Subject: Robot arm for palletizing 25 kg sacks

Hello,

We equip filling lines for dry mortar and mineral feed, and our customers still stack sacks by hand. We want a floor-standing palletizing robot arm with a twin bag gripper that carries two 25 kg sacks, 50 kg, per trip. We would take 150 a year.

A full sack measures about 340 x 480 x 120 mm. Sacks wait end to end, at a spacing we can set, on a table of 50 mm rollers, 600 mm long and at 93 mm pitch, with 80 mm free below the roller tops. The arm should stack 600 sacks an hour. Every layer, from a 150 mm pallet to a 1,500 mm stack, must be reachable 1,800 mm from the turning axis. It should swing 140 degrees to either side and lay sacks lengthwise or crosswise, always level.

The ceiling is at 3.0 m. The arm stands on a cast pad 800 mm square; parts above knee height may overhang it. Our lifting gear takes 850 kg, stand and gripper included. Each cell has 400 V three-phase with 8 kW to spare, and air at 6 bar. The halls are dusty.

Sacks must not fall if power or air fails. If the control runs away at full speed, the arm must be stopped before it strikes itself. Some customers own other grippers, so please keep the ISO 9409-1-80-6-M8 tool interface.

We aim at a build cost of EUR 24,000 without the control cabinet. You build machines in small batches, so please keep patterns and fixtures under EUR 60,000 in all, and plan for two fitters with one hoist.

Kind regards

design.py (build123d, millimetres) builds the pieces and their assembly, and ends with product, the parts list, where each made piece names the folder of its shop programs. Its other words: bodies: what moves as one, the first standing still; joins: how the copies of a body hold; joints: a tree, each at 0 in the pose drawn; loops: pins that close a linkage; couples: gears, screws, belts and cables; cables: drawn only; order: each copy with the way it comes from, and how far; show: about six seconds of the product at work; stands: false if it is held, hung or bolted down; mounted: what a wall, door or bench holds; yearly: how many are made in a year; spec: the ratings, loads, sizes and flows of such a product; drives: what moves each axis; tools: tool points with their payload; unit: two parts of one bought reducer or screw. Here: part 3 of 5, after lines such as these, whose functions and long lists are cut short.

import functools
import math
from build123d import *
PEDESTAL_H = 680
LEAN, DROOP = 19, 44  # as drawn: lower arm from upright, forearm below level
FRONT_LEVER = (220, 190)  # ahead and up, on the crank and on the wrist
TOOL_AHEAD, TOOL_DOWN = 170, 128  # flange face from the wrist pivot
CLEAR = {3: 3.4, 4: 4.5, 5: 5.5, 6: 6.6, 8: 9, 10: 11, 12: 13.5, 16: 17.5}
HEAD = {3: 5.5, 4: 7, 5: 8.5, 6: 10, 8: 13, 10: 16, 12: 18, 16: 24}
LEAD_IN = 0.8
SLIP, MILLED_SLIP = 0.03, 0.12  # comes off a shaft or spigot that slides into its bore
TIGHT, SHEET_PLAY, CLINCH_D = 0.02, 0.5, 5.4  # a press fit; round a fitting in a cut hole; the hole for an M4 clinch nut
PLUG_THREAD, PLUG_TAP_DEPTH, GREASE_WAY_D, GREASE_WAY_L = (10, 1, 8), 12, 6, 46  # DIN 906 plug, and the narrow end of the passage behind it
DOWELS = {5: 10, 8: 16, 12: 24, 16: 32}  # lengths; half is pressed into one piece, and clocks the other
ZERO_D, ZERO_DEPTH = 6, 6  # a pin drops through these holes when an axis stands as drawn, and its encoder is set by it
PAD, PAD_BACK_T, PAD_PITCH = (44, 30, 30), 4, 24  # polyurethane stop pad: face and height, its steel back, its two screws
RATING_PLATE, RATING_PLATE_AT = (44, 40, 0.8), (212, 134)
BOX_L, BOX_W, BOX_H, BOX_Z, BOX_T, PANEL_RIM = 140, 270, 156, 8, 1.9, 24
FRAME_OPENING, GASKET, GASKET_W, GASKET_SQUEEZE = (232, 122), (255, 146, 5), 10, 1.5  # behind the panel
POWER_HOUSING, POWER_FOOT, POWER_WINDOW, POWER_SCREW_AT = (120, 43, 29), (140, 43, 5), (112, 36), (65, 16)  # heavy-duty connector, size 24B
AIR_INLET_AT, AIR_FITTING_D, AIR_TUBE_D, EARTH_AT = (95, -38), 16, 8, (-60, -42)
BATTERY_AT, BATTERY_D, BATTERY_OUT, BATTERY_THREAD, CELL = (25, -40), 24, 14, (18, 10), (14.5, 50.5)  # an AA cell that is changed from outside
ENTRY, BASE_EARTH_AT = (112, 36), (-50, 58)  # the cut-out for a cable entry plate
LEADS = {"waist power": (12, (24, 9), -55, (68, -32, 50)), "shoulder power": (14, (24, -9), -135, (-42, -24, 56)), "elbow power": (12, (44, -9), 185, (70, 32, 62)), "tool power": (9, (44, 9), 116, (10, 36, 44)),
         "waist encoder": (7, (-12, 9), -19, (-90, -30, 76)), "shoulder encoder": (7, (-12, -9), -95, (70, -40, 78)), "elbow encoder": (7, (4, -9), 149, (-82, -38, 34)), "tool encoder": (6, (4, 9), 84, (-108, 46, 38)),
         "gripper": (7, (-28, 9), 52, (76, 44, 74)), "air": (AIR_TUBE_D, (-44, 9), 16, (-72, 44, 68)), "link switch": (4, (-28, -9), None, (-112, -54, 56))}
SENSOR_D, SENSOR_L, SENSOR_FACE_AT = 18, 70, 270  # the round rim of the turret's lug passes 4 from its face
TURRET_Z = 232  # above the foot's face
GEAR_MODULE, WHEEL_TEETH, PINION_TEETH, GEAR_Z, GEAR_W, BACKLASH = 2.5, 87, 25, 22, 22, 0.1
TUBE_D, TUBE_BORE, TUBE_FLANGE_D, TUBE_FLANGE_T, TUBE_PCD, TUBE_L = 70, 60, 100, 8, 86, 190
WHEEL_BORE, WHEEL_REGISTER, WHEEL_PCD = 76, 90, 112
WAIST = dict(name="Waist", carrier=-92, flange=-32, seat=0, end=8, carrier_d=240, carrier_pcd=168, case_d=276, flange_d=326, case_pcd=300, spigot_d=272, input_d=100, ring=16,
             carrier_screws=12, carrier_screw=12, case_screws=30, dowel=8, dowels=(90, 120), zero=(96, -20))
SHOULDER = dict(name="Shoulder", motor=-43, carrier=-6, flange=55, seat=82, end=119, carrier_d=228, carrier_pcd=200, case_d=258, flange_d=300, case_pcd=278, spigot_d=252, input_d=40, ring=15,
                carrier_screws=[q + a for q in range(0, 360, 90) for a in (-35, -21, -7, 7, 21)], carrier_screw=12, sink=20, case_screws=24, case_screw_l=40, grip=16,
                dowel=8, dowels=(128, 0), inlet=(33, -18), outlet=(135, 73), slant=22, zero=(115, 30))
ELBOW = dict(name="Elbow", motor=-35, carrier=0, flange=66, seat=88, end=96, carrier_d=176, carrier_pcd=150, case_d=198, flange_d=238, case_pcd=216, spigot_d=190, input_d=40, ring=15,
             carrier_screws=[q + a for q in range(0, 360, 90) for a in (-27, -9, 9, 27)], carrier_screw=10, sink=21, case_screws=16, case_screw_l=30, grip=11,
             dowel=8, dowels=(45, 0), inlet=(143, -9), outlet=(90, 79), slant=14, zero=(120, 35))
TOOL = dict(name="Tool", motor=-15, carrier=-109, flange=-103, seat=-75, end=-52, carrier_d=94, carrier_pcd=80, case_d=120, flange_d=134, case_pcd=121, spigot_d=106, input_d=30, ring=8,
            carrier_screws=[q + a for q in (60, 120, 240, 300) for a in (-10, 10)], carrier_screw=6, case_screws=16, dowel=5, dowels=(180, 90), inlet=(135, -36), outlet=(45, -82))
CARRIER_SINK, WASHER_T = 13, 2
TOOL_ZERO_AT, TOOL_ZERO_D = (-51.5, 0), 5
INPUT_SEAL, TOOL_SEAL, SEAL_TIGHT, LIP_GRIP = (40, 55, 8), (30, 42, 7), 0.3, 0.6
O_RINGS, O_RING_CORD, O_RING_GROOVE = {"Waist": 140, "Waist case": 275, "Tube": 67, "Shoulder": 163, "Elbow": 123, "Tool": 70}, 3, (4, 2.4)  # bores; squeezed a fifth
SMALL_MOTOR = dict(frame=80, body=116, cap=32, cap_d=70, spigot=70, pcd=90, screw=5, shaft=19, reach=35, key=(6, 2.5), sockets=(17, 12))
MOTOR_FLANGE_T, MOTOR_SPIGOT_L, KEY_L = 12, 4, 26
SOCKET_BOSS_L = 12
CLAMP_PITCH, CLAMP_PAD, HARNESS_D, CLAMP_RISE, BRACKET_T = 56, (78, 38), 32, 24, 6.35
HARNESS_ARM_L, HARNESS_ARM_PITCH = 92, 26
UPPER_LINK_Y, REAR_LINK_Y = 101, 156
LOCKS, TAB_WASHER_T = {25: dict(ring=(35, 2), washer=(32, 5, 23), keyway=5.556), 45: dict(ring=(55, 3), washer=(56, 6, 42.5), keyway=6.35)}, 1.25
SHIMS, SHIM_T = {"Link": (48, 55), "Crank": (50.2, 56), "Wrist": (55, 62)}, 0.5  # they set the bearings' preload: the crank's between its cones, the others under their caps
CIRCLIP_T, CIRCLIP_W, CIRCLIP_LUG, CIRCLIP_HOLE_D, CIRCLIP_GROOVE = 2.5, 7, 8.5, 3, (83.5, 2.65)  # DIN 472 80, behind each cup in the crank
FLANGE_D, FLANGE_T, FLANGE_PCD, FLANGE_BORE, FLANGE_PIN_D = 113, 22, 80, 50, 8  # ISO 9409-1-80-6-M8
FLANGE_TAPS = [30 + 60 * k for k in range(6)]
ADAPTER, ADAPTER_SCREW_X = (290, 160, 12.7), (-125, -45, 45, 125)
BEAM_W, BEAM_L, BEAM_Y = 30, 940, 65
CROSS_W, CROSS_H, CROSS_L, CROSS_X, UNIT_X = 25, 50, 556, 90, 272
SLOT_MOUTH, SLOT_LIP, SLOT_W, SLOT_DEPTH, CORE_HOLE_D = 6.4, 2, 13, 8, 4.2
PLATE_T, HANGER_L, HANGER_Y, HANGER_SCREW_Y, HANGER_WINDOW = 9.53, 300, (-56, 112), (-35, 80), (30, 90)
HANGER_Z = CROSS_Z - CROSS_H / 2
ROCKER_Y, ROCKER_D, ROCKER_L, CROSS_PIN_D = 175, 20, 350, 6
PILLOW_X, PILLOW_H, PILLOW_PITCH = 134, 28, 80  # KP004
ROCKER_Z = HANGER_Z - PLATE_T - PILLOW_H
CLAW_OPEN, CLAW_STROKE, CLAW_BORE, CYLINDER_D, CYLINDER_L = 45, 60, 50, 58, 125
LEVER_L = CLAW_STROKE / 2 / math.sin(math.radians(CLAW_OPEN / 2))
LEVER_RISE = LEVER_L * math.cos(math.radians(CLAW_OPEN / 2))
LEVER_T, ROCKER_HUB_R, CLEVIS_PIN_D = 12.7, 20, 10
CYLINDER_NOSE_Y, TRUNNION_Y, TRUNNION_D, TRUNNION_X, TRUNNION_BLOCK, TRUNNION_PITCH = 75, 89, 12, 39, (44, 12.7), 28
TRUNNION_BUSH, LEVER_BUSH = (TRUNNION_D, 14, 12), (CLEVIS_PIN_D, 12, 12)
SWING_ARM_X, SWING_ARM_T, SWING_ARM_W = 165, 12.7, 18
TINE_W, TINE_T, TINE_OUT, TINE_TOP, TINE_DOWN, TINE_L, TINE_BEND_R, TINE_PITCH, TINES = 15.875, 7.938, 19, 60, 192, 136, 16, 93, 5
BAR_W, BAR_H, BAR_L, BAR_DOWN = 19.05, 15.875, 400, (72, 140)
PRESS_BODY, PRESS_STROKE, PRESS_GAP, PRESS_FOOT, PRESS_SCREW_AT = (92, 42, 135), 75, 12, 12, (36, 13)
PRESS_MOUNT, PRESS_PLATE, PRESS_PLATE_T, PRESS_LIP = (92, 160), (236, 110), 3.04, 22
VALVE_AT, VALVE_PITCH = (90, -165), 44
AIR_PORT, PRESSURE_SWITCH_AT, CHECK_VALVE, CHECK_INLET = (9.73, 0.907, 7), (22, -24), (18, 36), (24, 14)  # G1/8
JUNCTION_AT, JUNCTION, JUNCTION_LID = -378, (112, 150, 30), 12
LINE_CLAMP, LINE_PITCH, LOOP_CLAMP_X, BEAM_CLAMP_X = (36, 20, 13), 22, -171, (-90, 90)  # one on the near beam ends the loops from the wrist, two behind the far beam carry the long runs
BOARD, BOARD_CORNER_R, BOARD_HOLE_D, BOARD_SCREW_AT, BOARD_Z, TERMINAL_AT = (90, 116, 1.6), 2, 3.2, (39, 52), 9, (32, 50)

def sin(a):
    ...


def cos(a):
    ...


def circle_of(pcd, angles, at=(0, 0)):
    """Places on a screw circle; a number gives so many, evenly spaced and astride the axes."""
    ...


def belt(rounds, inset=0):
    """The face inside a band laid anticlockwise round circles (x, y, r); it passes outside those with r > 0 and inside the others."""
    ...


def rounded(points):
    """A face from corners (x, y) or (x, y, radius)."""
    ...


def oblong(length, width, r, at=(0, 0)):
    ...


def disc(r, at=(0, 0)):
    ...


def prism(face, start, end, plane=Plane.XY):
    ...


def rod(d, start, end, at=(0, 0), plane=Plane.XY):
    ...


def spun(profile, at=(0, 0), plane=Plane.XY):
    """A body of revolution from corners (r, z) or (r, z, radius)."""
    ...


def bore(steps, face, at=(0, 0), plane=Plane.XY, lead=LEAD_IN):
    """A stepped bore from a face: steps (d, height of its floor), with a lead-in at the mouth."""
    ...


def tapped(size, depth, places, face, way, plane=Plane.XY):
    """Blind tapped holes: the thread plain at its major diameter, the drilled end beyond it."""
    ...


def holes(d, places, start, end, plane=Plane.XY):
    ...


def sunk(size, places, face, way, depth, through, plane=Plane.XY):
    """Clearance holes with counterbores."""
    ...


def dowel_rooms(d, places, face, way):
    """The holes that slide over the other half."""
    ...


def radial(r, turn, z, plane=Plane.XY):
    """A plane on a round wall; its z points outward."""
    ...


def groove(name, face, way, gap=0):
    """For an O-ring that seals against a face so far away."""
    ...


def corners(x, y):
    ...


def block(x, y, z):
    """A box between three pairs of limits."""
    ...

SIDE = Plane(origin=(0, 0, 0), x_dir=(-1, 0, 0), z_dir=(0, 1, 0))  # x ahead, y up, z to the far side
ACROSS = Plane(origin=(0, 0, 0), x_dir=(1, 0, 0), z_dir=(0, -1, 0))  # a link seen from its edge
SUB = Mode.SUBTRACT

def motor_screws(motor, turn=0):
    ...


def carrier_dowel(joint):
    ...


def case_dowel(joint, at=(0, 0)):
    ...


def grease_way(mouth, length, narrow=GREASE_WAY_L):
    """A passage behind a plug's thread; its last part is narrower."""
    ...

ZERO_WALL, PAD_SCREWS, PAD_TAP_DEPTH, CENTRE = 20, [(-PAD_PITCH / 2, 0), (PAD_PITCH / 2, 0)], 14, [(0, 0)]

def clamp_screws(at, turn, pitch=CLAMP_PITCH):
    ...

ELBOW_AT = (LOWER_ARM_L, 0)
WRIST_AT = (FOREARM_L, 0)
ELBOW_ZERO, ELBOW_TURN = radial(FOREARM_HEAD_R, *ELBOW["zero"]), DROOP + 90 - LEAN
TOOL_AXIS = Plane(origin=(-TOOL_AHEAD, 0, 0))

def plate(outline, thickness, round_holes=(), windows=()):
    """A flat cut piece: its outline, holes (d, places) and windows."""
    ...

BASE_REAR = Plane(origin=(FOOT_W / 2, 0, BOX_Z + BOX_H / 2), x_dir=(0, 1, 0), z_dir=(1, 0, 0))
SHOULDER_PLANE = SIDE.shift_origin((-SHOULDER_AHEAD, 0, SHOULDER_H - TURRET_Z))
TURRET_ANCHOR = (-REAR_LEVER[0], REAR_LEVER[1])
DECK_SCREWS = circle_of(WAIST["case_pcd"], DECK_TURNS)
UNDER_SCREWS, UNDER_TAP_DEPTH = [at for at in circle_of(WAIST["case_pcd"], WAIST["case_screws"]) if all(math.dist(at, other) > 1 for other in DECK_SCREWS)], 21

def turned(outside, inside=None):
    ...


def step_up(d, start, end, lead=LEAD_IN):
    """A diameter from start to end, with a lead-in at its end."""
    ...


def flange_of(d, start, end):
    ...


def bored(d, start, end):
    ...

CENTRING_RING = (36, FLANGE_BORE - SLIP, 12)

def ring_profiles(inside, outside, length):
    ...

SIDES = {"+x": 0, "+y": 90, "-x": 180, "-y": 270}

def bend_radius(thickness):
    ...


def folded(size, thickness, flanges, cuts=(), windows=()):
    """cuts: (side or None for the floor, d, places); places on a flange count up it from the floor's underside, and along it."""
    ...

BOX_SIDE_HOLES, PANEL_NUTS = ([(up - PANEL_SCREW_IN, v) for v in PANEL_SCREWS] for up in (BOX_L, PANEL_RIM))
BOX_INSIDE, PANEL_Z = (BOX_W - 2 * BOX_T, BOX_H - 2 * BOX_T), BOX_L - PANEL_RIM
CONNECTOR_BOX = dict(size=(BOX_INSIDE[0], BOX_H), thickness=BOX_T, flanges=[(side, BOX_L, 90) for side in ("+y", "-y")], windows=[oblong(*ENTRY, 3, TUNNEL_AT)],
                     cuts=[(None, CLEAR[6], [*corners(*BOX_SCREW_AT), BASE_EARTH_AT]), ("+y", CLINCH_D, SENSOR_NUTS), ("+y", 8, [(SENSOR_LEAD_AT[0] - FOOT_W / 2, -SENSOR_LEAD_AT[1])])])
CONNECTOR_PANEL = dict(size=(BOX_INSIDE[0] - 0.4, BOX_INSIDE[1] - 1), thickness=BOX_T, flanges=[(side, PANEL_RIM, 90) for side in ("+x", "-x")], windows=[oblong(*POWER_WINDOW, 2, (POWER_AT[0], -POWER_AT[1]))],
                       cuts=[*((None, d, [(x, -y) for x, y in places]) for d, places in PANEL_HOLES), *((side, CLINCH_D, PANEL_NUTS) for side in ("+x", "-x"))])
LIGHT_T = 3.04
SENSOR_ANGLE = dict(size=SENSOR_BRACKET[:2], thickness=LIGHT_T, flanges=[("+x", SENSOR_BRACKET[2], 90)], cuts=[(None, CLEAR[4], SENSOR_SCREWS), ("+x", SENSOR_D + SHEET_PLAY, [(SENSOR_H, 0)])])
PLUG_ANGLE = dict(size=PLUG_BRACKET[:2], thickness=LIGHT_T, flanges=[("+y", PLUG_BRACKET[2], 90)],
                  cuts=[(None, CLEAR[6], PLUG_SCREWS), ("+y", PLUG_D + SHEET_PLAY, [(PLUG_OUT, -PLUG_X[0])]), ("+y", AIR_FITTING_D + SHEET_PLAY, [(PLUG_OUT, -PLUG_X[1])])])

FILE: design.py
PRESS_PAN = dict(size=PRESS_PLATE, thickness=PRESS_PLATE_T, flanges=[(side, PRESS_LIP + 8, 30) for side in SIDES], cuts=[(None, CLEAR[6], corners(*PRESS_SCREW_AT))])


def make_connector_box():
    return folded(**CONNECTOR_BOX)


def make_box_side():
    r = bend_radius(BOX_T) + BOX_T
    return plate(rounded([(0, -BOX_H / 2, r), (BOX_L, -BOX_H / 2), (BOX_L, BOX_H / 2), (0, BOX_H / 2, r)]), BOX_T, [(CLEAR[4] + 0.5, BOX_SIDE_HOLES)])


def make_box_frame():
    return plate(oblong(*BOX_INSIDE, 0), BOX_T, windows=[oblong(*FRAME_OPENING, 6)])


def make_connector_panel():
    return folded(**CONNECTOR_PANEL)


def make_sensor_bracket():
    return folded(**SENSOR_ANGLE)


def make_plug_bracket():
    return folded(**PLUG_ANGLE)


def make_press_plate():
    return folded(**PRESS_PAN)


def make_harness_plate():
    return plate(oblong(CLAMP_PAD[0] + 6, CLAMP_PAD[1] + 14, 4), BRACKET_T, [(CLEAR[6], clamp_screws((0, 0), 0))])


HARNESS_ARM_TAPS = clamp_screws((HARNESS_ARM_L, 0), 90)


def make_harness_arm():
    neck, head, end = 19, CLAMP_PITCH / 2 + 9, HARNESS_ARM_L
    side = [(-24, neck, 4), (end - 18, neck, 4), (end - 18, head, 4), (end + 18, head, 4)]
    outline = rounded([*((x, -y, r) for x, y, r in side), *side[::-1]])
    return plate(outline, BRACKET_T, [(CLEAR[6], clamp_screws((0, 0), 0, HARNESS_ARM_PITCH)), (6, HARNESS_ARM_TAPS)])


# ================================================================ gripper
def slot_profile(width, height):
    """The outline of a slotted aluminium rail, with a slot in the middle of each square of its sides, and its core holes."""
    channel = [(SLOT_MOUTH / 2, 0), (SLOT_MOUTH / 2, SLOT_LIP), (SLOT_W / 2, SLOT_LIP), (SLOT_W / 2, 4.3), (2.8, SLOT_DEPTH)]
    channel = [(-u, v) for u, v in channel] + channel[::-1]
    cells = [(k + 0.5) * width - height / 2 for k in range(round(height / width))]
    points = []
    for turn, (along, out, slots) in enumerate([(width, height, [0]), (height, width, cells)] * 2):
        side = [(0.8 - along / 2, -out / 2), *((s + u, v - out / 2) for s in slots for u, v in channel), (along / 2 - 0.8, -out / 2)]
        points += [(round(x * cos(90 * turn) - y * sin(90 * turn), 3), round(x * sin(90 * turn) + y * cos(90 * turn), 3)) for x, y in side]
    return points, [(0, s) for s in cells]


RAIL_ROOM = [(0, -5), (9, -1.2), (9, 1.2), (0, 5), (-9, 1.2), (-9, -1.2)]


def rail(width, height, length):
    outline, cores = slot_profile(width, height)
    with BuildPart() as profile:
        with BuildSketch(Plane.YZ):
            add(rounded(outline))
            with Locations(*cores):
                Circle(CORE_HOLE_D / 2, mode=SUB)
            if height > width:
                add(rounded(RAIL_ROOM), mode=SUB)
        extrude(amount=length / 2, both=True)
    return profile.part


def make_beam_rail():
    return rail(BEAM_W, BEAM_W, BEAM_L)


def make_cross_rail():
    return rail(CROSS_W, CROSS_H, CROSS_L)


ADAPTER_SCREWS = [(x, y) for x in ADAPTER_SCREW_X for y in (-BEAM_Y, BEAM_Y)]
ADAPTER_WINDOWS = [oblong(56, 64, 10, (x, 0)) for x in (-100, 100)]
RING_DEPTH, DOWEL_DEPTH = 6.5, 9


def make_adapter_plate():
    with BuildPart() as adapter:
        add(plate(oblong(*ADAPTER[:2], 8), ADAPTER[2], [(CLEAR[8], circle_of(FLANGE_PCD, FLANGE_TAPS)), (CLEAR[6], [*ADAPTER_SCREWS, TOOL_ZERO_AT]), (CENTRING_RING[0], [(0, 0)])], ADAPTER_WINDOWS))
        add(rod(FLANGE_PIN_D - TIGHT, ADAPTER[2] - DOWEL_DEPTH, ADAPTER[2], (FLANGE_PCD / 2, 0)), mode=SUB)
        add(rod(FLANGE_PIN_D - 0.3, ADAPTER[2] - DOWEL_DEPTH - 1, ADAPTER[2], (FLANGE_PCD / 2, 0)), mode=SUB)
        add(bore([(FLANGE_BORE, ADAPTER[2] - RING_DEPTH)], ADAPTER[2]), mode=SUB)
    return adapter.part


HANGER_SCREWS = [(x, y) for x in (-CROSS_X, CROSS_X) for y in HANGER_SCREW_Y]
PILLOW_SCREWS = corners(PILLOW_X, PILLOW_PITCH / 2)
TRUNNION_SCREWS = [(x, TRUNNION_Y + y) for x, y in corners(TRUNNION_X, TRUNNION_PITCH / 2)]
HANGER_CUTS = [(CLEAR[6], HANGER_SCREWS + TRUNNION_SCREWS), (CLEAR[8], PILLOW_SCREWS)]


def hanger_blank(cuts=()):
    back, front = HANGER_Y
    side = [(HANGER_L / 2, back, 5), (HANGER_L / 2, -back, 5), (CROSS_X + 18, -back + 12, 10), (CROSS_X + 18, front + 2, 5)]
    return plate(rounded([*side, *((-x, y, r) for x, y, r in side[::-1])]), PLATE_T, cuts, [oblong(*HANGER_WINDOW, 6)])


def make_hanger_plate():
    return hanger_blank(HANGER_CUTS)


PRESS_MOUNT_SCREWS = corners(28, BEAM_Y)


def make_press_mount():
    return plate(oblong(*PRESS_MOUNT, 5), PLATE_T, [(CLEAR[6], PRESS_MOUNT_SCREWS + corners(*PRESS_SCREW_AT))])


TRUNNION_H = ROCKER_Z + LEVER_RISE - HANGER_Z
TRUNNION_OUTLINE = [(-TRUNNION_BLOCK[0] / 2, 0), (TRUNNION_BLOCK[0] / 2, 0), (TRUNNION_BLOCK[0] / 2, TRUNNION_H + 14, 12), (-TRUNNION_BLOCK[0] / 2, TRUNNION_H + 14, 12)]
TRUNNION_TAPS = [(x, TRUNNION_BLOCK[1] / 2) for x in (-TRUNNION_PITCH / 2, TRUNNION_PITCH / 2)]


def make_trunnion_block():
    with BuildPart() as bearing:
        extrude(rounded(TRUNNION_OUTLINE), TRUNNION_BLOCK[1], dir=(0, 0, 1))
        add(bore([(TRUNNION_BUSH[1], -1)], TRUNNION_BLOCK[1], (0, TRUNNION_H)), mode=SUB)
        add(tapped(6, 13, TRUNNION_TAPS, 0, -1, ACROSS), mode=SUB)
    return bearing.part


# Claw pieces are drawn shut: x outward, y up, z along the rocker shaft.
LEVER_TURN = -CLAW_OPEN / 2
ROCKER_PINS = [(-SWING_ARM_X, 0), (0, LEVER_TURN), (SWING_ARM_X, 0)]


def cross_hole(z, turn=0):
    return Plane(origin=(0, 0, z), x_dir=(0, 0, 1), z_dir=(cos(turn), sin(turn), 0))


def make_rocker_shaft():
    with BuildPart() as shaft:
        Cylinder((ROCKER_D - SLIP) / 2, ROCKER_L)
        for z, turn in ROCKER_PINS:
            add(rod(CROSS_PIN_D, -ROCKER_D, ROCKER_D, plane=cross_hole(z, turn)), mode=SUB)
    return shaft.part


def lever_outline():
    return belt([(0, 0, ROCKER_HUB_R - 2), (0, LEVER_L, 11)])


def make_claw_lever():
    with BuildPart() as lever:
        extrude(lever_outline(), LEVER_T, dir=(0, 0, 1))
        add(bore([(ROCKER_D, -1)], LEVER_T), mode=SUB)
        add(bore([(LEVER_BUSH[1], -1)], LEVER_T, (0, LEVER_L)), mode=SUB)
        add(rod(CROSS_PIN_D, -30, 30, plane=cross_hole(LEVER_T / 2)), mode=SUB)
    return lever.part


BAR_IN = TINE_OUT + TINE_T / 2
ARM_IN = BAR_IN + BAR_W
ARM_OUT = ARM_IN + SWING_ARM_W
SWING_SCREWS = [(SWING_ARM_T / 2, down) for down in BAR_DOWN]


def swing_arm_outline():
    low, r = -BAR_DOWN[1] - 12, ROCKER_HUB_R
    return rounded([(-r, r, r - 1), (-r, -r, r - 1), (12, -r, 12), (ARM_IN, -48, 12), (ARM_IN, low, 3), (ARM_OUT, low, 6), (ARM_OUT, -34, 25), (r, -8, 8), (r, r, r - 1)])


def make_swing_arm():
    with BuildPart() as arm:
        extrude(swing_arm_outline(), SWING_ARM_T, dir=(0, 0, 1))
        add(bore([(ROCKER_D, -1)], SWING_ARM_T), mode=SUB)
        add(rod(CROSS_PIN_D, -30, ROCKER_HUB_R + 0.5, plane=cross_hole(SWING_ARM_T / 2)), mode=SUB)
        add(holes(CLEAR[6], SWING_SCREWS, ARM_IN - 1, ARM_OUT + 1, cross_hole(0)), mode=SUB)
    return arm.part


TINE_PLACES = [(k - (TINES - 1) / 2) * TINE_PITCH for k in range(TINES)]


def make_tine_bar():
    with BuildPart() as bar:
        Box(BAR_W, BAR_H, BAR_L)
        add(holes(CLEAR[5], [(z, 0) for z in TINE_PLACES], -BAR_W, BAR_W, cross_hole(0)), mode=SUB)
        add(holes(6, [(z, 0) for z in (-SWING_ARM_X, SWING_ARM_X)], -BAR_W, BAR_W, cross_hole(0)), mode=SUB)
    return bar.part


def make_tine():
    h = TINE_T / 2
    outline = [(TINE_OUT + h, -TINE_TOP), (TINE_OUT - h, -TINE_TOP), (TINE_OUT - h, h - TINE_DOWN, TINE_BEND_R - h), (TINE_OUT - TINE_L, h - TINE_DOWN), (TINE_OUT - TINE_L, -h - TINE_DOWN), (TINE_OUT + h, -h - TINE_DOWN, TINE_BEND_R + h)]
    with BuildPart() as tine:
        extrude(rounded(outline), TINE_W / 2, both=True)
        add(holes(5, [(0, down) for down in BAR_DOWN], 0, 2 * TINE_OUT, cross_hole(0)), mode=SUB)
    return tine.part


def make_gripper_board():
    return plate(oblong(*BOARD[:2], BOARD_CORNER_R), BOARD[2], [(BOARD_HOLE_D, corners(*BOARD_SCREW_AT))])


# ================================================================ standard parts
@functools.cache
def make_cap_screw(size, length):
    with BuildPart() as screw:
        add(turned([(size / 2 - 0.6, -length), (size / 2, 0.6 - length), (size / 2, 0), (HEAD[size] / 2, 0), (HEAD[size] / 2, 0.9 * size), (0.44 * HEAD[size], size)]))
        with BuildSketch(Plane.XY.offset(size)):
            RegularPolygon({3: 2.5, 4: 3, 5: 4, 6: 5, 8: 6, 10: 8, 12: 10, 16: 14}[size] / 2, 6, major_radius=False)
        extrude(amount=-0.55 * size, mode=SUB)
    return screw.part


def hexagon(across, start, end):
    with BuildPart() as nut:
        with BuildSketch(Plane.XY.offset(start)):
            RegularPolygon(across / 2, 6, major_radius=False)
        extrude(amount=end - start)
    return nut.part


def make_button_screw(size, length):
    with BuildPart() as screw:
        add(turned([(size / 2 - 0.6, -length), (size / 2, 0.6 - length), (size / 2, 0), (0.875 * size, 0), (0.875 * size, 0.3 * size, 1.5), (0.38 * size, 0.55 * size)]))
        add(hexagon(4, 0.2 * size, size), mode=SUB)
    return screw.part


def make_nut(size):
    across, height = {6: (10, 5.2), 8: (13, 6.8), 16: (24, 14.8)}[size]
    with BuildPart() as nut:
        add(hexagon(across, 0, height))
        add(rod(size, 0, height), mode=SUB)
    return nut.part


def tube(inside, outside, start, end):
    return turned([(outside / 2, start), (outside / 2, end)], [(inside / 2, start), (inside / 2, end)])


def make_washer(size):
    inside, outside, thickness = {6: (6.4, 12, 1.6), 10: (10.5, 20, WASHER_T), 16: (17, 30, 3)}[size]
    return tube(inside, outside, 0, thickness)


def make_sealing_washer():
    return tube(6.7, 11, 0, 1)


def make_clinch_nut():
    return turned([(CLINCH_D / 2, -0.9), (CLINCH_D / 2, 0), (3.95, 0), (3.95, 2)], [(2, -0.9), (2, 2)])


def make_earth_stud():
    return turned(step_up(6, 0, 18, 0.6))


def make_dowel(d, length):
    return turned([*flange_of(d, 0, length - LEAD_IN), (d / 2 - LEAD_IN, length)])


def make_diamond_pin(d):
    """Its free half keeps two narrow lands, so that it holds only across x, the line to the spigot or the round dowel."""
    half, land = DOWELS[d] / 2, d / 8
    lands = [(-land, -d / 2), (land, -d / 2), (3 * land, 0), (land, d / 2), (-land, d / 2), (-3 * land, 0)]
    with BuildPart() as pin:
        add(turned([*flange_of(d, 0, half), *step_up(d - SLIP, half, 2 * half)]))
        add(prism(oblong(2 * d, 2 * d, 0) - rounded(lands), half, 2 * half), mode=SUB)
    return pin.part


def make_bush(size):
    return tube(size[0], size[1] + 0.06, 0, size[2])


def make_cross_pin():
    with BuildPart() as pin:
        add(tube(CROSS_PIN_D - 2.4, CROSS_PIN_D + 0.06, 0, 2 * ROCKER_HUB_R))
        add(block((0, CROSS_PIN_D), (-0.3, 0.3), (0, 2 * ROCKER_HUB_R)), mode=SUB)
    return pin.part


CLEVIS_W, CLIP_D, CLIP_T = 26, 8, 1


def make_clevis_pin():
    """Its head bears on z = 0; the groove is for an E-clip."""
    r, neck = (CLEVIS_PIN_D - SLIP) / 2, CLEVIS_W + 0.2
    return turned([(7, -3), (7, 0), (r, 0), (r, neck), (CLIP_D / 2, neck), (CLIP_D / 2, neck + CLIP_T + 0.05), *step_up(2 * r, neck + CLIP_T + 0.05, CLEVIS_W + 4)])


def make_clip():
    with BuildPart() as clip:
        add(tube(CLIP_D, 16, 0, CLIP_T))
        add(block((0, 9), (-3.3, 3.3), (0, CLIP_T)), mode=SUB)
    return clip.part


def make_grommet(d, wall, inside):
    """It lines a hole of diameter d in a wall below z = 0."""
    return turned([(d / 2 + 1.5, -wall - 1.5), (d / 2 + 1.5, -wall), (d / 2, -wall), (d / 2, 0), (d / 2 + 1.5, 0), (d / 2 + 1.5, 1.5)], [(inside / 2, -wall - 1.5), (inside / 2, 1.5)])


def make_tube_grommet():
    """A rubber edge guard in the cable tube's mouth."""
    return turned([(TUBE_BORE / 2 + 0.8, -12), (TUBE_BORE / 2 + 0.8, 0), (TUBE_D / 2, 0), (TUBE_D / 2, 4, 1.5)], [(TUBE_BORE / 2 - 2, -12), (TUBE_BORE / 2 - 2, 4, 3)])


def make_cable_entry_plate():
    """A split rubber plate that snaps into the box's back, below z = 0, and grips each lead."""
    with BuildPart() as entry:
        for rim, start, end in ((1.5, -BOX_T - 1.5, -BOX_T), (0, -BOX_T, 0), (5, 0, 8)):
            add(prism(oblong(ENTRY[0] + 2 * rim, ENTRY[1] + 2 * rim, 3 + rim), start, end))
        add([rod(d, -BOX_T - 2, 8, at) for d, at, *_ in LEADS.values()], mode=SUB)
    return entry.part


def make_anchor_stud():
    return turned(step_up(16, 0, 46))  # its 125 in the concrete are left off


def make_lifting_eye():
    with BuildPart() as eye:
        add(turned([(5.4, -20.5), (6, -19.5), (6, 0), (15, 0), (14, 7), (8, 11)]))
        add(Solid.make_torus(21, 5.5, Plane(origin=(0, 0, 29), z_dir=(0, 1, 0))))
    return eye.part


def make_stop_pad():
    """Polyurethane on a steel back, which lies on z = 0."""
    with BuildPart() as pad:
        extrude(oblong(*PAD[:2], 3), PAD[2])
        fillet(pad.edges().group_by(Axis.Z)[-1], 2)
        add(sunk(5, PAD_SCREWS, PAD[2], -1, PAD[2] - PAD_BACK_T, PAD[2]), mode=SUB)
    return pad.part


def make_panel_gasket():
    """As thick as it is before the panel squeezes it."""
    return plate(oblong(*GASKET[:2], GASKET_W + 2), GASKET[2], windows=[oblong(GASKET[0] - 2 * GASKET_W, GASKET[1] - 2 * GASKET_W, 2)])


def make_rating_plate():
    return plate(oblong(*RATING_PLATE[:2], 2), RATING_PLATE[2])


def make_grease_plug():
    with BuildPart() as plug:
        add(turned([(4.4, -10), (5, -9.4), (5, 0), (7, 0), (7, 3)]))
        add(hexagon(5, -3, 3), mode=SUB)
    return plug.part


def make_flush_plug():
    with BuildPart() as plug:
        add(turned([(4.4, -PLUG_THREAD[2]), (5, 0.6 - PLUG_THREAD[2]), (5, 0)]))
        add(hexagon(5, -4, 0), mode=SUB)
    return plug.part


def race(bearing):
    """Radii of the cone of rollers at its small and its large end."""
    return bearing[1] / 2 - 0.46 * (bearing[1] - bearing[0]) / 2, bearing[1] / 2 - 0.2 * (bearing[1] - bearing[0]) / 2


def make_cone(bearing):
    """Inner ring and rollers of a tapered roller bearing; its small end is on z = 0."""
    (small, large), (inside, _, width) = race(bearing), bearing
    return turned([(inside / 2 + 4, 0), (small - 0.05, 1), (large - 0.05, width - 4), (large - 1.5, width)], bored(inside, 0, width))


def make_cup(bearing):
    (small, large), (_, outside, width) = race(bearing), bearing
    return turned(flange_of(outside, 0, width - 4), [(small, 0), (small, 1), (large, width - 4)])


def make_ball_ring(bearing, outer):
    inside, outside, width = bearing
    middle, ball = (inside + outside) / 4, (outside - inside) / 6
    track = lambda r: [(r, 0), (r, width / 2 - ball), (r + ball, width / 2), (r, width / 2 + ball), (r, width)]
    return turned(ring_profiles(*bearing)[0], track(middle + 0.05)) if outer else turned(track(middle), bored(inside, 0, width))


def make_lip_seal(seal):
    """A steel case in rubber, as it is before it is pressed in; its back is on z = 0."""
    inside, outside, width = seal[0], seal[1] + SEAL_TIGHT, seal[2]
    return spun([(outside / 2, LEAD_IN), (outside / 2, width - LEAD_IN), (outside / 2 - LEAD_IN, width), (outside / 2 - 1.8, width), (outside / 2 - 1.8, 2), (inside / 2 + 2, 2), (inside / 2 + 2, width - 1),
                 (inside / 2 + 0.6, width - 1), ((inside - LIP_GRIP) / 2, width - 2), ((inside - LIP_GRIP) / 2, width - 2.4), (inside / 2 + 0.6, 0), (outside / 2 - LEAD_IN, 0)])


def make_lock_nut(nut):
    with BuildPart() as ring:
        add(tube(*nut[:2], 0, nut[2]))
        with PolarLocations(nut[1] / 2, 4):
            Box(4, 5, 3 * nut[2], mode=SUB)
    return ring.part


def make_support_ring(nut):
    outside, thickness = LOCKS[nut[0]]["ring"]
    return tube(nut[0] + 0.1, outside, 0, thickness)


def make_tab_washer(nut):
    """The inner tab lies in the pin's keyway, and an outer one is bent into a slot of the nut."""
    # The other outer tabs are left off
    (d, across, _), (outside, width, inside) = nut, LOCKS[nut[0]]["washer"]
    with BuildPart() as washer:
        add(tube(d + 0.1, outside, 0, TAB_WASHER_T))
        add(block((inside - d / 2, d / 2 + 1), (-width / 2, width / 2), (0, TAB_WASHER_T)))
        add(block((1 - outside / 2, -across / 2), (-2.3, 2.3), (0, TAB_WASHER_T)))
        add(block((TAB_WASHER_T - across / 2, -across / 2), (-2.3, 2.3), (0, 4)))
    return washer.part


def make_circlip():
    """As it lies in its groove; it narrows toward its two lugs."""
    r, offset, lugs = CIRCLIP_GROOVE[0] / 2, CIRCLIP_W / 4, circle_of(CIRCLIP_GROOVE[0] - CIRCLIP_LUG - 0.5, (-20, 20))
    with BuildPart() as clip:
        with BuildSketch():
            Circle(r)
            add(disc(r - CIRCLIP_W + offset, (offset, 0)), mode=SUB)
            add(oblong(r, math.dist(*lugs), 0, (r, 0)), mode=SUB)
            with Locations(lugs):
                Circle((CIRCLIP_LUG - 0.5) / 2)
                Circle(CIRCLIP_HOLE_D / 2, mode=SUB)
        extrude(amount=CIRCLIP_T)
    return clip.part


def make_o_ring(name):
    return Solid.make_torus((O_RINGS[name] + O_RING_CORD) / 2, O_RING_CORD / 2)


def make_shim(name):
    return tube(SHIMS[name][0], SHIMS[name][1] - 0.2, 0, SHIM_T)


# ================================================================ cycloidal reducers: case, carrier and input, at their place along z, and main bearings, from z = 0
def bearing_places(joint):
    """Where the two angular-contact main bearings begin."""
    return joint["carrier"] + (16 if joint is TOOL else 26), joint["end"] - 12 - joint["ring"]


def grease_outlet(joint):
    return radial(joint["flange_d"] / 2, *joint["outlet"])


def make_reducer_case(joint):
    front, rear = bearing_places(joint)
    bore_r, case_r, flange_r, spigot_r = joint["carrier_d"] / 2, joint["case_d"] / 2, joint["flange_d"] / 2, joint["spigot_d"] / 2 - SLIP
    start, pins = joint["carrier"] + (5 if joint is TOOL else 11), bore_r - joint["ring"] / 2
    lid = bore_r + 0.5 if joint is WAIST else joint["input_d"] / 2 + 1 if joint is TOOL else 4
    outside = [(case_r, start), (case_r, joint["flange"]), (flange_r, joint["flange"]), (flange_r, joint["seat"]), *step_up(2 * spigot_r, joint["seat"], joint["end"])]
    inside = [(bore_r + 0.5, start), (bore_r + 0.5, front), (bore_r, front), (bore_r, front + joint["ring"]), (pins, front + joint["ring"]), (pins, rear), (bore_r, rear), (bore_r, joint["end"] - 4), (lid, joint["end"] - 4), (lid, joint["end"])]
    places = circle_of(joint["case_pcd"], joint["case_screws"])
    with BuildPart() as case:
        add(turned(outside, inside))
        if joint is WAIST:
            add(holes(12, DECK_SCREWS, joint["flange"], joint["seat"]), mode=SUB)
            add(holes(CLEAR[12], UNDER_SCREWS, joint["flange"], joint["seat"]), mode=SUB)
            add(rod(ZERO_D, 1, -ZERO_DEPTH, plane=radial(flange_r, *joint["zero"])), mode=SUB)
            add(groove("Waist case", joint["seat"], -1), mode=SUB)
        else:
            size, depth = (5, 14) if joint is TOOL else (10, joint["seat"] - joint["flange"] - joint["grip"])
            add(holes(CLEAR[size], places, joint["flange"], joint["seat"]), mode=SUB)
            add(holes(HEAD[size] + 1, places, start, joint["flange"] + depth), mode=SUB)
        add(dowel_rooms(joint["dowel"], case_dowel(joint), joint["seat"], -1), mode=SUB)
        if joint is TOOL:
            add(groove("Tool", joint["end"], -1, 1), mode=SUB)
            add(tube(joint["case_pcd"] + 2, joint["flange_d"] + 2, joint["flange"] + depth - 6, joint["flange"] + depth), mode=SUB)
            add(grease_way(grease_outlet(joint), flange_r - pins + 1, 11), mode=SUB)
            add(rod(TOOL_ZERO_D, start - 1, start + ZERO_DEPTH, TOOL_ZERO_AT), mode=SUB)
        if joint in (SHOULDER, ELBOW):
            add(rod(8, joint["end"] - 4, joint["end"]))
            outlet, turn = grease_outlet(joint), joint["zero"][0] - (90 - LEAN if joint is SHOULDER else ELBOW_TURN)
            add(grease_way(outlet, flange_r - bore_r - 4, 10), mode=SUB)
            slant = Plane(origin=outlet.origin - outlet.z_dir * (flange_r - bore_r - 7), z_dir=Vector(0, 0, 1) - outlet.z_dir)  # on to the room beyond the gears
            add(rod(GREASE_WAY_D - 1, 0, joint["slant"], plane=slant), mode=SUB)
            add(rod(ZERO_D, 1, -ZERO_DEPTH, plane=radial(case_r, turn, joint["zero"][1])), mode=SUB)
    return case.part


def make_reducer_carrier(joint):
    front, rear = bearing_places(joint)
    r, journal, hold = joint["carrier_d"] / 2, joint["carrier_d"] / 2 - joint["ring"], rear + joint["ring"]
    outside = [*flange_of(2 * r - 2 * SLIP, joint["carrier"], front - 1), (journal + 4, front - 1), (journal + 4, front), (journal, front), (journal, hold), (journal + 4, hold), (journal + 4, joint["end"] - 5)]
    hollow, start = joint["input_d"] / 2, input_span(joint)[0]
    inside = [(hollow + 0.05, joint["carrier"] + 18 * (joint is TOOL)), (hollow + 0.05, front + 4), (hollow + 4, front + 4), (hollow + 4, front + 12), (hollow + 0.05, front + 12), (hollow + 0.05, joint["end"] - 5)]
    places = circle_of(joint["carrier_pcd"], joint["carrier_screws"])
    with BuildPart() as carrier:
        add(turned(outside))
        add(turned(inside), mode=SUB)
        add(holes(joint["carrier_screw"], places, joint["carrier"], front - 3), mode=SUB)
        add(dowel_rooms(joint["dowel"], carrier_dowel(joint), joint["carrier"], 1), mode=SUB)
        if joint is not TOOL:
            add(groove(joint["name"], joint["carrier"], 1), mode=SUB)
            add(rod(2 * hollow + 32, joint["carrier"], joint["carrier"] + 3), mode=SUB)
            add(holes(8, circle_of(2 * hollow + 20, 3), joint["carrier"], joint["end"]), mode=SUB)
    return carrier.part


def make_main_bearing(joint):
    return tube(joint["carrier_d"] - 2 * joint["ring"] + 0.06, joint["carrier_d"], 0, joint["ring"])


def input_span(joint):
    if joint is WAIST:
        return joint["carrier"] + 4, GEAR_Z
    return (joint["carrier"] + 19, joint["motor"] - 7) if joint is TOOL else (joint["motor"] + 7, joint["end"] - 5)


def make_reducer_input(joint, motor=None):
    """The input gear, held in the carrier by a collar; keyed for its motor, or flanged for the waist's centre gear."""
    (start, end), r, collar = input_span(joint), joint["input_d"] / 2, bearing_places(joint)[0] + 4
    with BuildPart() as shaft:
        add(turned([*flange_of(2 * r, start, collar + 0.05), (r + 3.5, collar + 0.05), (r + 3.5, collar + 7.95), *step_up(2 * r, collar + 7.95, end)]))
        if motor:
            way, (width, height) = -1 if joint is TOOL else 1, motor["key"]
            add(bore([(motor["shaft"], joint["motor"] + way * (motor["reach"] + 2))], joint["motor"] + way * 7), mode=SUB)
            add(block((0, motor["shaft"] / 2 + height + 0.3), (-width / 2, width / 2), (joint["motor"], joint["motor"] + way * motor["reach"])), mode=SUB)
        else:
            add(turned([(WHEEL_PCD / 2 + 8, joint["end"] - 2), (WHEEL_PCD / 2 + 8, end), *step_up(WHEEL_REGISTER - SLIP, end, end + 4)]))
            add(rod(WHEEL_BORE, start, end + 4), mode=SUB)
            add(holes(6, circle_of(WHEEL_PCD, 6), joint["end"] - 2, end), mode=SUB)
    return shaft.part


# ================================================================ servo motors: the flange's face on z = 0, the shaft toward +z, the sockets toward +x
def motor_rooms(motor):
    """Rotor radius, and where rotor, brake and encoder begin and end."""
    length = motor["body"] + motor["cap"]
    return round(0.29 * motor["frame"]), (-18, 62 - length), (56 - length, 34 - length), (28 - length, 6 - length)


def socket_places(motor):
    """The power socket on the body, the encoder's on its cap."""
    return [22 - motor["body"], -16 - motor["body"]]


def make_motor_housing(motor):
    frame, body, (r, rotor, brake, encoder) = motor["frame"], motor["body"], motor_rooms(motor)
    notch = motor["pcd"] / 2 - HEAD[motor["screw"]] / 2 - 2
    with BuildPart() as housing:
        add(prism(oblong(frame, frame, frame / 7), -MOTOR_FLANGE_T, 0))
        add(prism(oblong(frame, frame, 1), -body, -MOTOR_FLANGE_T) & prism(oblong(2 * notch, 2 * notch, 1).rotate(Axis.Z, 45), -body, 0) if motor is SMALL_MOTOR else prism(oblong(frame, frame, frame / 7), -body, -MOTOR_FLANGE_T))
        if motor is SMALL_MOTOR:
            for turn in range(0, 360, 90):
                for y in (-8, 0, 8):
                    add(block((frame / 2 - 2.5, frame), (y - 1.5, y + 1.5), (28 - body, -20)).rotate(Axis.Z, turn), mode=SUB)
        else:
            for turn in range(45, 360, 90):
                add(prism(oblong(60, 30, 12, (notch + 30, 0)).rotate(Axis.Z, turn), -body, -MOTOR_FLANGE_T), mode=SUB)
            for z in (-30, 44 - body):  # seams of the end shields
                add(prism(oblong(frame + 4, frame + 4, 1) - oblong(frame - 1.6, frame - 1.6, frame / 7), z - 0.6, z + 0.6), mode=SUB)
        add(spun([(0, -body - motor["cap"]), (motor["cap_d"] / 2, -body - motor["cap"], 5), (motor["cap_d"] / 2, -body + 1), (0, -body + 1)]))
        add(turned(step_up(motor["spigot"] - MILLED_SLIP, 0, MOTOR_SPIGOT_L)))
        rear = -body - motor["cap"]  # the cap's four screws, and the plug over the shaft's end
        add(holes(7, circle_of(motor["cap_d"] - 18, 4), rear, rear + 3), mode=SUB)
        add(rod(18, rear - 1.5, rear + 1))
        add(hexagon(6, rear - 1.5, rear + 1), mode=SUB)
        for d, z in zip(motor["sockets"], socket_places(motor)):
            add(rod(d, 25, frame / 2 + SOCKET_BOSS_L, (0, z), Plane.YZ))
        add(holes(CLEAR[motor["screw"]], motor_screws(motor), -MOTOR_FLANGE_T, 0), mode=SUB)
        add(rod(motor["shaft"] + 0.06, encoder[0], MOTOR_SPIGOT_L), mode=SUB)
        add(rod(2 * r + 1, rotor[0] + 0.05, rotor[1] - 0.05), mode=SUB)
        add(rod(2 * r, *brake), mode=SUB)
        add(rod(2 * r - 6, encoder[0], encoder[1] - 2), mode=SUB)
    return housing.part


def make_motor_rotor(motor):
    (r, rotor, _, encoder), (width, height) = motor_rooms(motor), motor["key"]
    with BuildPart() as shaft:
        add(turned(step_up(motor["shaft"] - 0.01, encoder[1] + 8, motor["reach"])))
        add(rod(2 * r, *rotor))
        add(block((0, motor["shaft"] / 2 + height), (0.005 - width / 2, width / 2 - 0.005), (motor["reach"] - KEY_L - 3, motor["reach"] - 3)))
        add(rod(8 if motor is not SMALL_MOTOR else 6, motor["reach"] - 20, motor["reach"]), mode=SUB)
    return shaft.part


def make_motor_brake(motor):
    r, _, brake, _ = motor_rooms(motor)
    return tube(motor["shaft"] + 0.6, 2 * r, brake[1], brake[0])


def make_motor_encoder(motor):
    r, _, _, encoder = motor_rooms(motor)
    with BuildPart() as case:
        add(rod(2 * r - 6, *encoder))
        add(rod(motor["shaft"] + 0.6, encoder[0], encoder[1] + 7), mode=SUB)
    return case.part


ANGLE_PLUG_H, ANGLE_PLUG_L, PLUG_L = 22, 52, 62

def make_angle_plug(d):
    """It stands on a socket of diameter d along z; its lead leaves along +x."""
    r = d / 2
    with BuildPart() as plug:
        add(spun([(0, 0), (r + 4, 0), (r + 4, 10), (r + 2.5, 10), (r + 2.5, ANGLE_PLUG_H + r + 2, 4), (0, ANGLE_PLUG_H + r + 2)]))
        add(spun([(0, 0), (r + 1, 0), (r + 1, 30), (r + 2, 30), (r + 2, 42), (r - 1, 44), (r - 1, ANGLE_PLUG_L), (0, ANGLE_PLUG_L)], (0, ANGLE_PLUG_H), Plane.YZ))
        add(rod(d, 0, SOCKET_BOSS_L - 2), mode=SUB)
    return plug.part


def make_straight_plug(d):
    """It stands on a socket of diameter d."""
    r = d / 2
    with BuildPart() as plug:
        add(turned([(r + 2, 0), (r + 2, 14), (r + 0.5, 14), (r + 0.5, 38), (r + 1.5, 38), (r + 1.5, 48), (r - 1.5, 52), (r - 2.5, PLUG_L)]))
        add(rod(d, 0, SOCKET_BOSS_L - 2), mode=SUB)
    return plug.part


SOCKET_BACK = 14


def make_power_socket():
    """Its foot lies on z = 0, and its row of modules reaches through the panel. The two locking levers are left off"""
    (length, width, height), row = POWER_HOUSING, (POWER_WINDOW[0] - 8, POWER_WINDOW[1] - 2)
    with BuildPart() as socket:
        add(prism(oblong(*POWER_FOOT[:2], 3), 0, POWER_FOOT[2]))
        add(prism(oblong(length, width, 6), 0, height))
        add(prism(oblong(length - 8, width - 7, 3), height - 12, height), mode=SUB)
        add(prism(oblong(*row, 1), -BOX_T - SOCKET_BACK, height - 4))
        add(holes(CLEAR[4], corners(*POWER_SCREW_AT), 0, POWER_FOOT[2]), mode=SUB)
    return socket.part


def make_bulkhead(d, wall, outside, inside):
    """A socket or fitting pushed through a wall from z > 0, its collar on z = 0."""
    return turned([(d / 2 - 1, -wall - inside), (d / 2, 1 - wall - inside), (d / 2, 0), (d / 2 + 4, 0), (d / 2 + 4, 5), (d / 2 - 1, 5), (d / 2 - 1, outside - 1), (d / 2 - 2, outside)])


def make_air_fitting():
    with BuildPart() as fitting:
        add(make_bulkhead(AIR_FITTING_D, LIGHT_T, 16, 16))
        add(rod(AIR_TUBE_D - 2, -LIGHT_T - 16, 16), mode=SUB)
        add([rod(AIR_TUBE_D, 16, 2), rod(AIR_TUBE_D, -LIGHT_T - 16, -LIGHT_T - 2)], mode=SUB)
    return fitting.part


def make_limit_switch(d):
    """A threaded barrel, its sensing face on z = 0."""
    return turned([(d / 2 - 1, -SENSOR_L), (d / 2 - 1, 8 - SENSOR_L), *step_up(d, 8 - SENSOR_L, 0)])


def make_bulkhead_nut(d):
    with BuildPart() as nut:
        add(hexagon(d + (6 if d > GLAND_D else 3), 0, 4))
        add(rod(d, 0, 4), mode=SUB)
    return nut.part


CELL_TOP = BATTERY_OUT - BATTERY_THREAD[1]
BATTERY_IN = CELL[1] - CELL_TOP + 3


def make_battery_holder():
    """Its contact spring is not drawn"""
    with BuildPart() as holder:
        add(make_bulkhead(BATTERY_D, BOX_T, BATTERY_OUT, BATTERY_IN - BOX_T))
        add([rod(BATTERY_THREAD[0], CELL_TOP - 2, BATTERY_OUT), rod(CELL[0] + 0.5, CELL_TOP - CELL[1], CELL_TOP)], mode=SUB)
    return holder.part


def make_cell():
    return turned([(CELL[0] / 2, 0), (CELL[0] / 2, CELL[1] - 1.5), (2.5, CELL[1] - 1.5), (2.5, CELL[1])])


def make_battery_cap():
    """It has a slot for a coin."""
    with BuildPart() as lid:
        add(turned([*flange_of(BATTERY_THREAD[0], -BATTERY_THREAD[1], 0), *step_up(BATTERY_D, 0, 6)]))
        add(block((-8, 8), (-1.2, 1.2), (3, 6)), mode=SUB)
    return lid.part


CLAMP_FOOT_T, CLAMP_W = 4, 26


def make_harness_clamp():
    """A ring on a foot; the harness runs along y."""
    # It opens on a hinge to take the harness, and is drawn shut as one piece
    with BuildPart() as clamp:
        add(prism(oblong(CLAMP_PITCH + 16, CLAMP_W, 5), 0, CLAMP_FOOT_T))
        add(block((-10, 10), (-CLAMP_W / 2, CLAMP_W / 2), (0, 10)))
        add(rod(HARNESS_D + 9, -CLAMP_W / 2, CLAMP_W / 2, (0, CLAMP_RISE), ACROSS))
        add(rod(HARNESS_D, -CLAMP_W, CLAMP_W, (0, CLAMP_RISE), ACROSS), mode=SUB)
        add(holes(CLEAR[6], clamp_screws((0, 0), 0), 0, CLAMP_FOOT_T), mode=SUB)
    return clamp.part


# ================================================================ the gripper's bought parts
def make_slot_nut():
    """It lies along x under the slot's lips, at z = 0."""
    section = [(-6.2, 0), (-6.2, -2.1), (-3.9, -4.4), (3.9, -4.4), (6.2, -2.1), (6.2, 0)]
    with BuildPart() as nut:
        add(prism(rounded(section), -7, 7, Plane.YZ))
        add(rod(6, -5, 0), mode=SUB)
    return nut.part


def make_line_clamp():
    """Two lines run along y, either side of its screw. Its two halves are drawn as one"""
    with BuildPart() as clamp:
        add(prism(oblong(*LINE_CLAMP[:2], 2), 0, LINE_CLAMP[2]))
        add(holes(AIR_TUBE_D, [(x, LINE_CLAMP[2] / 2) for x in (-LINE_PITCH / 2, LINE_PITCH / 2)], -LINE_CLAMP[1], LINE_CLAMP[1], ACROSS), mode=SUB)
        add(rod(CLEAR[6], 0, LINE_CLAMP[2]), mode=SUB)
    return clamp.part


def make_end_cap(width, height):
    with BuildPart() as lid:
        add(prism(oblong(width, height, 2), 0, 4))
        add(holes(CORE_HOLE_D + 0.08, slot_profile(width, height)[1], -8, 0))
    return lid.part


CORNER_L, CORNER_T, CORNER_SCREW = 29, 5, 19


def make_corner_bracket():
    """Its legs lie on z = 0 and against y = 0."""
    with BuildPart() as bracket:
        add(prism(rounded([(0, 0), (CORNER_L, 0), (CORNER_L, CORNER_T), (CORNER_T, CORNER_L), (0, CORNER_L)]), -12, 12, Plane.YZ))
        add(block((-9, 9), (CORNER_T, 40), (CORNER_T, 40)), mode=SUB)
        add(rod(CLEAR[6], 0, CORNER_T, (0, CORNER_SCREW)), mode=SUB)
        add(rod(CLEAR[6], -CORNER_T, 0, (0, BEAM_W / 2), ACROSS), mode=SUB)
    return bracket.part


PILLOW_FOOT_T, SET_SCREW = 10, cross_hole(15.5, -90)


def make_pillow_block():
    """Its foot is on y = PILLOW_H, above the shaft."""
    with BuildPart() as pillow:
        add(block((-50, 50), (PILLOW_H - PILLOW_FOOT_T, PILLOW_H), (-10, 10)))
        add(block((-24, 24), (0, PILLOW_H), (-9, 9)))
        add(spun([(0, -10), (26, -10, 2), (26, 10, 2), (0, 10)]))
        add(spun([(0, -10), (16.05, -10), (16.05, -4.05), (19.05, -4.05), (19.05, 4.05), (16.05, 4.05), (16.05, 10), (0, 10)]), mode=SUB)
        add(holes(CLEAR[8], [(-PILLOW_PITCH / 2, 0), (PILLOW_PITCH / 2, 0)], -PILLOW_H, 0, ACROSS), mode=SUB)
    return pillow.part


def make_pillow_insert():
    with BuildPart() as ring:
        add(turned([(16, -10), (16, -4), (19, -4), (19, 4), (16, 4), (16, 11), (17, 11), (17, 20)], bored(ROCKER_D, -10, 20)))
        add(rod(5, 0, 18, plane=SET_SCREW), mode=SUB)
    return ring.part


def make_set_screw():
    with BuildPart() as screw:
        add(turned([(1.75, -6), (2.5, -5.25), (2.5, 0)]))
        add(hexagon(2.5, -2, 0), mode=SUB)
    return screw.part


ROD_D, PISTON_L, CLEVIS_L = 16, 22, 40
PISTON_AT = 22  # from the cylinder's nose, with the rod out
ROD_OUT = CYLINDER_NOSE_Y + CLAW_STROKE / 2
SHUT_PORT = Plane(origin=(0, CYLINDER_D / 2 + 8, TRUNNION_Y - CYLINDER_NOSE_Y), x_dir=(0, 0, -1), z_dir=(0, 1, 0))  # air here draws the rod in, and shuts the claw


def make_claw_cylinder():
    """The nose is on z = 0, the body toward +z, the trunnions along x."""
    r, pins = CYLINDER_D / 2, TRUNNION_Y - CYLINDER_NOSE_Y
    with BuildPart() as barrel:
        add(turned([(r - 2, 0), (r, 2), (r, 30), (r - 2, 30), (r - 2, CYLINDER_L - 22), (r, CYLINDER_L - 22), (r, CYLINDER_L - 2), (r - 2, CYLINDER_L), (13, CYLINDER_L), (13, CYLINDER_L + 2)]))
        add(rod(22, -TRUNNION_X + TRUNNION_BLOCK[1] / 2 + 0.2, TRUNNION_X - TRUNNION_BLOCK[1] / 2 - 0.2, (0, pins), Plane.YZ))
        add(rod(TRUNNION_D - 0.04, -TRUNNION_X - 7, TRUNNION_X + 7, (0, pins), Plane.YZ))
        add(holes(15, [(0, -z) for z in (pins, CYLINDER_L - 11)], -r - 8, -r + 3, Plane(origin=(0, 0, 0), x_dir=(-1, 0, 0), z_dir=(0, -1, 0))))
        add(rod(AIR_PORT[0], 0, -AIR_PORT[2] - 2, plane=SHUT_PORT), mode=SUB)
        add(holes(7, circle_of(42, 4), CYLINDER_L - 8, CYLINDER_L), mode=SUB)
        add(rod(CLAW_BORE, PISTON_AT, PISTON_AT + PISTON_L + CLAW_STROKE), mode=SUB)
        add(rod(ROD_D + 0.06, 0, PISTON_AT), mode=SUB)
    return barrel.part


def make_check_valve():
    """It is screwed into a port at z = 0. The tube comes along x, the pilot tube from above."""
    (d, height), (reach, rise) = CHECK_VALVE, CHECK_INLET
    with BuildPart() as valve:
        add(turned([*flange_of(AIR_PORT[0], -AIR_PORT[2], 0), (d / 2, 0), (d / 2, height - 12), (4.5, height - 12), (4.5, height)]))
        add(hexagon(14, height - 12, height - 6))
        add(rod(12, 0, reach, (0, rise), Plane.YZ))
    return valve.part


def make_claw_rod():
    with BuildPart() as ram:
        add(rod(CLAW_BORE - 0.06, PISTON_AT, PISTON_AT + PISTON_L))
        add(rod(ROD_D, CLEVIS_L - ROD_OUT - 1, PISTON_AT))
        add(prism(oblong(24, CLEVIS_L + 12, 6, (0, (CLEVIS_L - 12) / 2 - ROD_OUT)), -CLEVIS_W / 2, CLEVIS_W / 2, Plane.YZ))
        add(block((-LEVER_T / 2 - 0.3, LEVER_T / 2 + 0.3), (-15, 15), (-ROD_OUT - 15, 26 - ROD_OUT)), mode=SUB)
        add(rod(CLEVIS_PIN_D + 0.02, -15, 15, (0, -ROD_OUT), Plane.YZ), mode=SUB)
    return ram.part


GUIDE_X, PRESS_BORE, PRESS_PISTON_Z = 24, 25, -112
PRESS_FOOT_Z = -PRESS_BODY[2] - PRESS_GAP - PRESS_STROKE


def make_press_cylinder():
    """A guided cylinder that hangs from z = 0."""
    with BuildPart() as body:
        add(prism(oblong(*PRESS_BODY[:2], 4), -PRESS_BODY[2], 0))
        add(rod(PRESS_BORE, PRESS_PISTON_Z, PRESS_PISTON_Z + 15 + PRESS_STROKE), mode=SUB)
        add(holes(12.06, [(x, 0) for x in (-GUIDE_X, 0, GUIDE_X)], -PRESS_BODY[2], -25), mode=SUB)
        add(holes(6, corners(*PRESS_SCREW_AT), -15, 0), mode=SUB)
    return body.part


def make_press_slide():
    with BuildPart() as slide:
        add(prism(oblong(PRESS_BODY[0] - 2, PRESS_BODY[1] - 2, 4), PRESS_FOOT_Z - PRESS_FOOT, PRESS_FOOT_Z))
        add(holes(12, [(x, 0) for x in (-GUIDE_X, 0, GUIDE_X)], PRESS_FOOT_Z, PRESS_PISTON_Z + 8))
        add(rod(PRESS_BORE - 0.06, PRESS_PISTON_Z, PRESS_PISTON_Z + 15))
        add(holes(6, corners(*PRESS_SCREW_AT), PRESS_FOOT_Z - PRESS_FOOT, PRESS_FOOT_Z), mode=SUB)
    return slide.part


VALVE_BASE_T, VALVE_H = 9.5, 30


def make_valve_block():
    """Two solenoid valves on their manifold."""
    with BuildPart() as valves:
        add(prism(oblong(70, 64, 2), 0, VALVE_BASE_T))
        for y in (-8, 8):
            add(prism(oblong(66, 15, 1, (0, y)), VALVE_BASE_T, VALVE_H - 4))
            add(prism(oblong(26, 15.5, 3, (45, y)), VALVE_BASE_T + 1, VALVE_H))
            add(prism(oblong(26, 15.5, 3, (-45, y)), VALVE_BASE_T + 1, VALVE_H))
        add(holes(CLEAR[6], clamp_screws((0, 0), 90, VALVE_PITCH + 4), 0, VALVE_BASE_T), mode=SUB)
        add(rod(AIR_PORT[0], VALVE_BASE_T - AIR_PORT[2] - 1, VALVE_BASE_T, PRESSURE_SWITCH_AT), mode=SUB)
    return valves.part


PRESSURE_SWITCH_H = 36


def make_pressure_switch():
    with BuildPart() as switch:
        add(turned([*flange_of(AIR_PORT[0], -AIR_PORT[2], 0), (6.5, 0), (6.5, PRESSURE_SWITCH_H - 4), (4, PRESSURE_SWITCH_H)]))
        add(hexagon(13, 22, 30))
    return switch.part


JUNCTION_WALL, JUNCTION_FLOOR, GLAND_D, GLAND_Y, GLAND_Z = 2.5, 4, 12, (-28, 28), 19
JUNCTION_SCREWS, LID_SCREWS = [(0, -BEAM_Y), (0, BEAM_Y)], corners(JUNCTION[0] / 2 - 7, JUNCTION[1] / 2 - 7)
GLAND_PLANES = (Plane(origin=(0, -JUNCTION[1] / 2, GLAND_Z), x_dir=(1, 0, 0), z_dir=(0, -1, 0)), *(Plane(origin=(JUNCTION[0] / 2, y, GLAND_Z), x_dir=(0, 1, 0), z_dir=(1, 0, 0)) for y in GLAND_Y))


def make_junction_box():
    with BuildPart() as box:
        add(prism(oblong(*JUNCTION[:2], 5), 0, JUNCTION[2]))
        add(prism(oblong(JUNCTION[0] - 2 * JUNCTION_WALL, JUNCTION[1] - 2 * JUNCTION_WALL, 3), JUNCTION_FLOOR, JUNCTION[2]), mode=SUB)
        add(holes(11, LID_SCREWS, 1, JUNCTION[2]))
        add(holes(7, corners(*BOARD_SCREW_AT), 1, BOARD_Z))
        add(holes(4, LID_SCREWS, JUNCTION[2] - 14, JUNCTION[2]), mode=SUB)
        add(holes(3, corners(*BOARD_SCREW_AT), 1.5, BOARD_Z), mode=SUB)
        add(holes(CLEAR[6], JUNCTION_SCREWS, 0, JUNCTION_FLOOR), mode=SUB)
        for plane in GLAND_PLANES:
            add(rod(GLAND_D + 0.3, -JUNCTION_WALL - 0.5, 0, plane=plane), mode=SUB)
    return box.part


def make_junction_lid():
    with BuildPart() as lid:
        add(prism(oblong(*JUNCTION[:2], 5), 0, JUNCTION_LID))
        fillet(lid.edges().group_by(Axis.Z)[-1], 2)
        add(prism(oblong(JUNCTION[0] - 2 * JUNCTION_WALL, JUNCTION[1] - 2 * JUNCTION_WALL, 3), 0, JUNCTION_LID - JUNCTION_WALL), mode=SUB)
        add(holes(11, LID_SCREWS, 0, JUNCTION_LID - 2))
        add(holes(CLEAR[4], LID_SCREWS, 0, JUNCTION_LID), mode=SUB)
        add(holes(8, LID_SCREWS, JUNCTION_LID - 4, JUNCTION_LID), mode=SUB)
    return lid.part


def make_gland():
    with BuildPart() as gland:
        add(turned([(GLAND_D / 2, -8), (GLAND_D / 2, 0), (7.4, 0), (7.4, 14), (5.5, 18)]))
        add(hexagon(15, 0, 4))
        add(rod(7, -8, 18), mode=SUB)
    return gland.part


# ================================================================ where the links stand
def side_frame(origin, rise):
    """x along a link that rises so many degrees from straight ahead, z to the far side."""
    return Plane(origin=origin, x_dir=(-cos(rise), 0, sin(rise)), z_dir=(0, 1, 0)).location


BASE = Pos(0, 0, PEDESTAL_H)
TURRET = BASE * Pos(0, 0, TURRET_Z)
SHOULDER_AXIS = TURRET * SHOULDER_PLANE.location
LOWER_ARM = side_frame(SHOULDER_AXIS.position, 90 - LEAN)
ELBOW_AXIS = LOWER_ARM * Pos(*ELBOW_AT)
FOREARM, CRANK = side_frame(ELBOW_AXIS.position, -DROOP), side_frame(ELBOW_AXIS.position, 0)
WRIST_EYE = FOREARM * Pos(*WRIST_AT)
WRIST = Pos(WRIST_EYE.position)
WRIST_SIDE, TOOL_FRAME = WRIST * SIDE.location, WRIST * TOOL_AXIS.location
UPPER_LINK = side_frame((CRANK * Pos(*FRONT_LEVER, UPPER_LINK_Y)).position, -DROOP)
REAR_LINK = side_frame((SHOULDER_AXIS * Pos(*TURRET_ANCHOR, REAR_LINK_Y)).position, 90 - LEAN)
GRIPPER = TOOL_FRAME * Pos(0, 0, -TOOL_DOWN)
UNITS = [GRIPPER * Pos(x, 0, 0) for x in (-UNIT_X, UNIT_X)]
ROWS = [unit * Rot(0, 0, turn) * Pos(0, ROCKER_Y, 0) for unit in UNITS for turn in (180, 0)]
ROCKERS = [row * Pos(0, 0, ROCKER_Z) * Plane.YZ.location for row in ROWS]
CYLINDERS = [row * Pos(0, CYLINDER_NOSE_Y, ROCKER_Z + LEVER_RISE) * SIDE.location for row in ROWS]
PRESSES = [unit * Pos(0, 0, -ADAPTER[2]) for unit in UNITS]
BOX_REAR = BASE * BASE_REAR.location
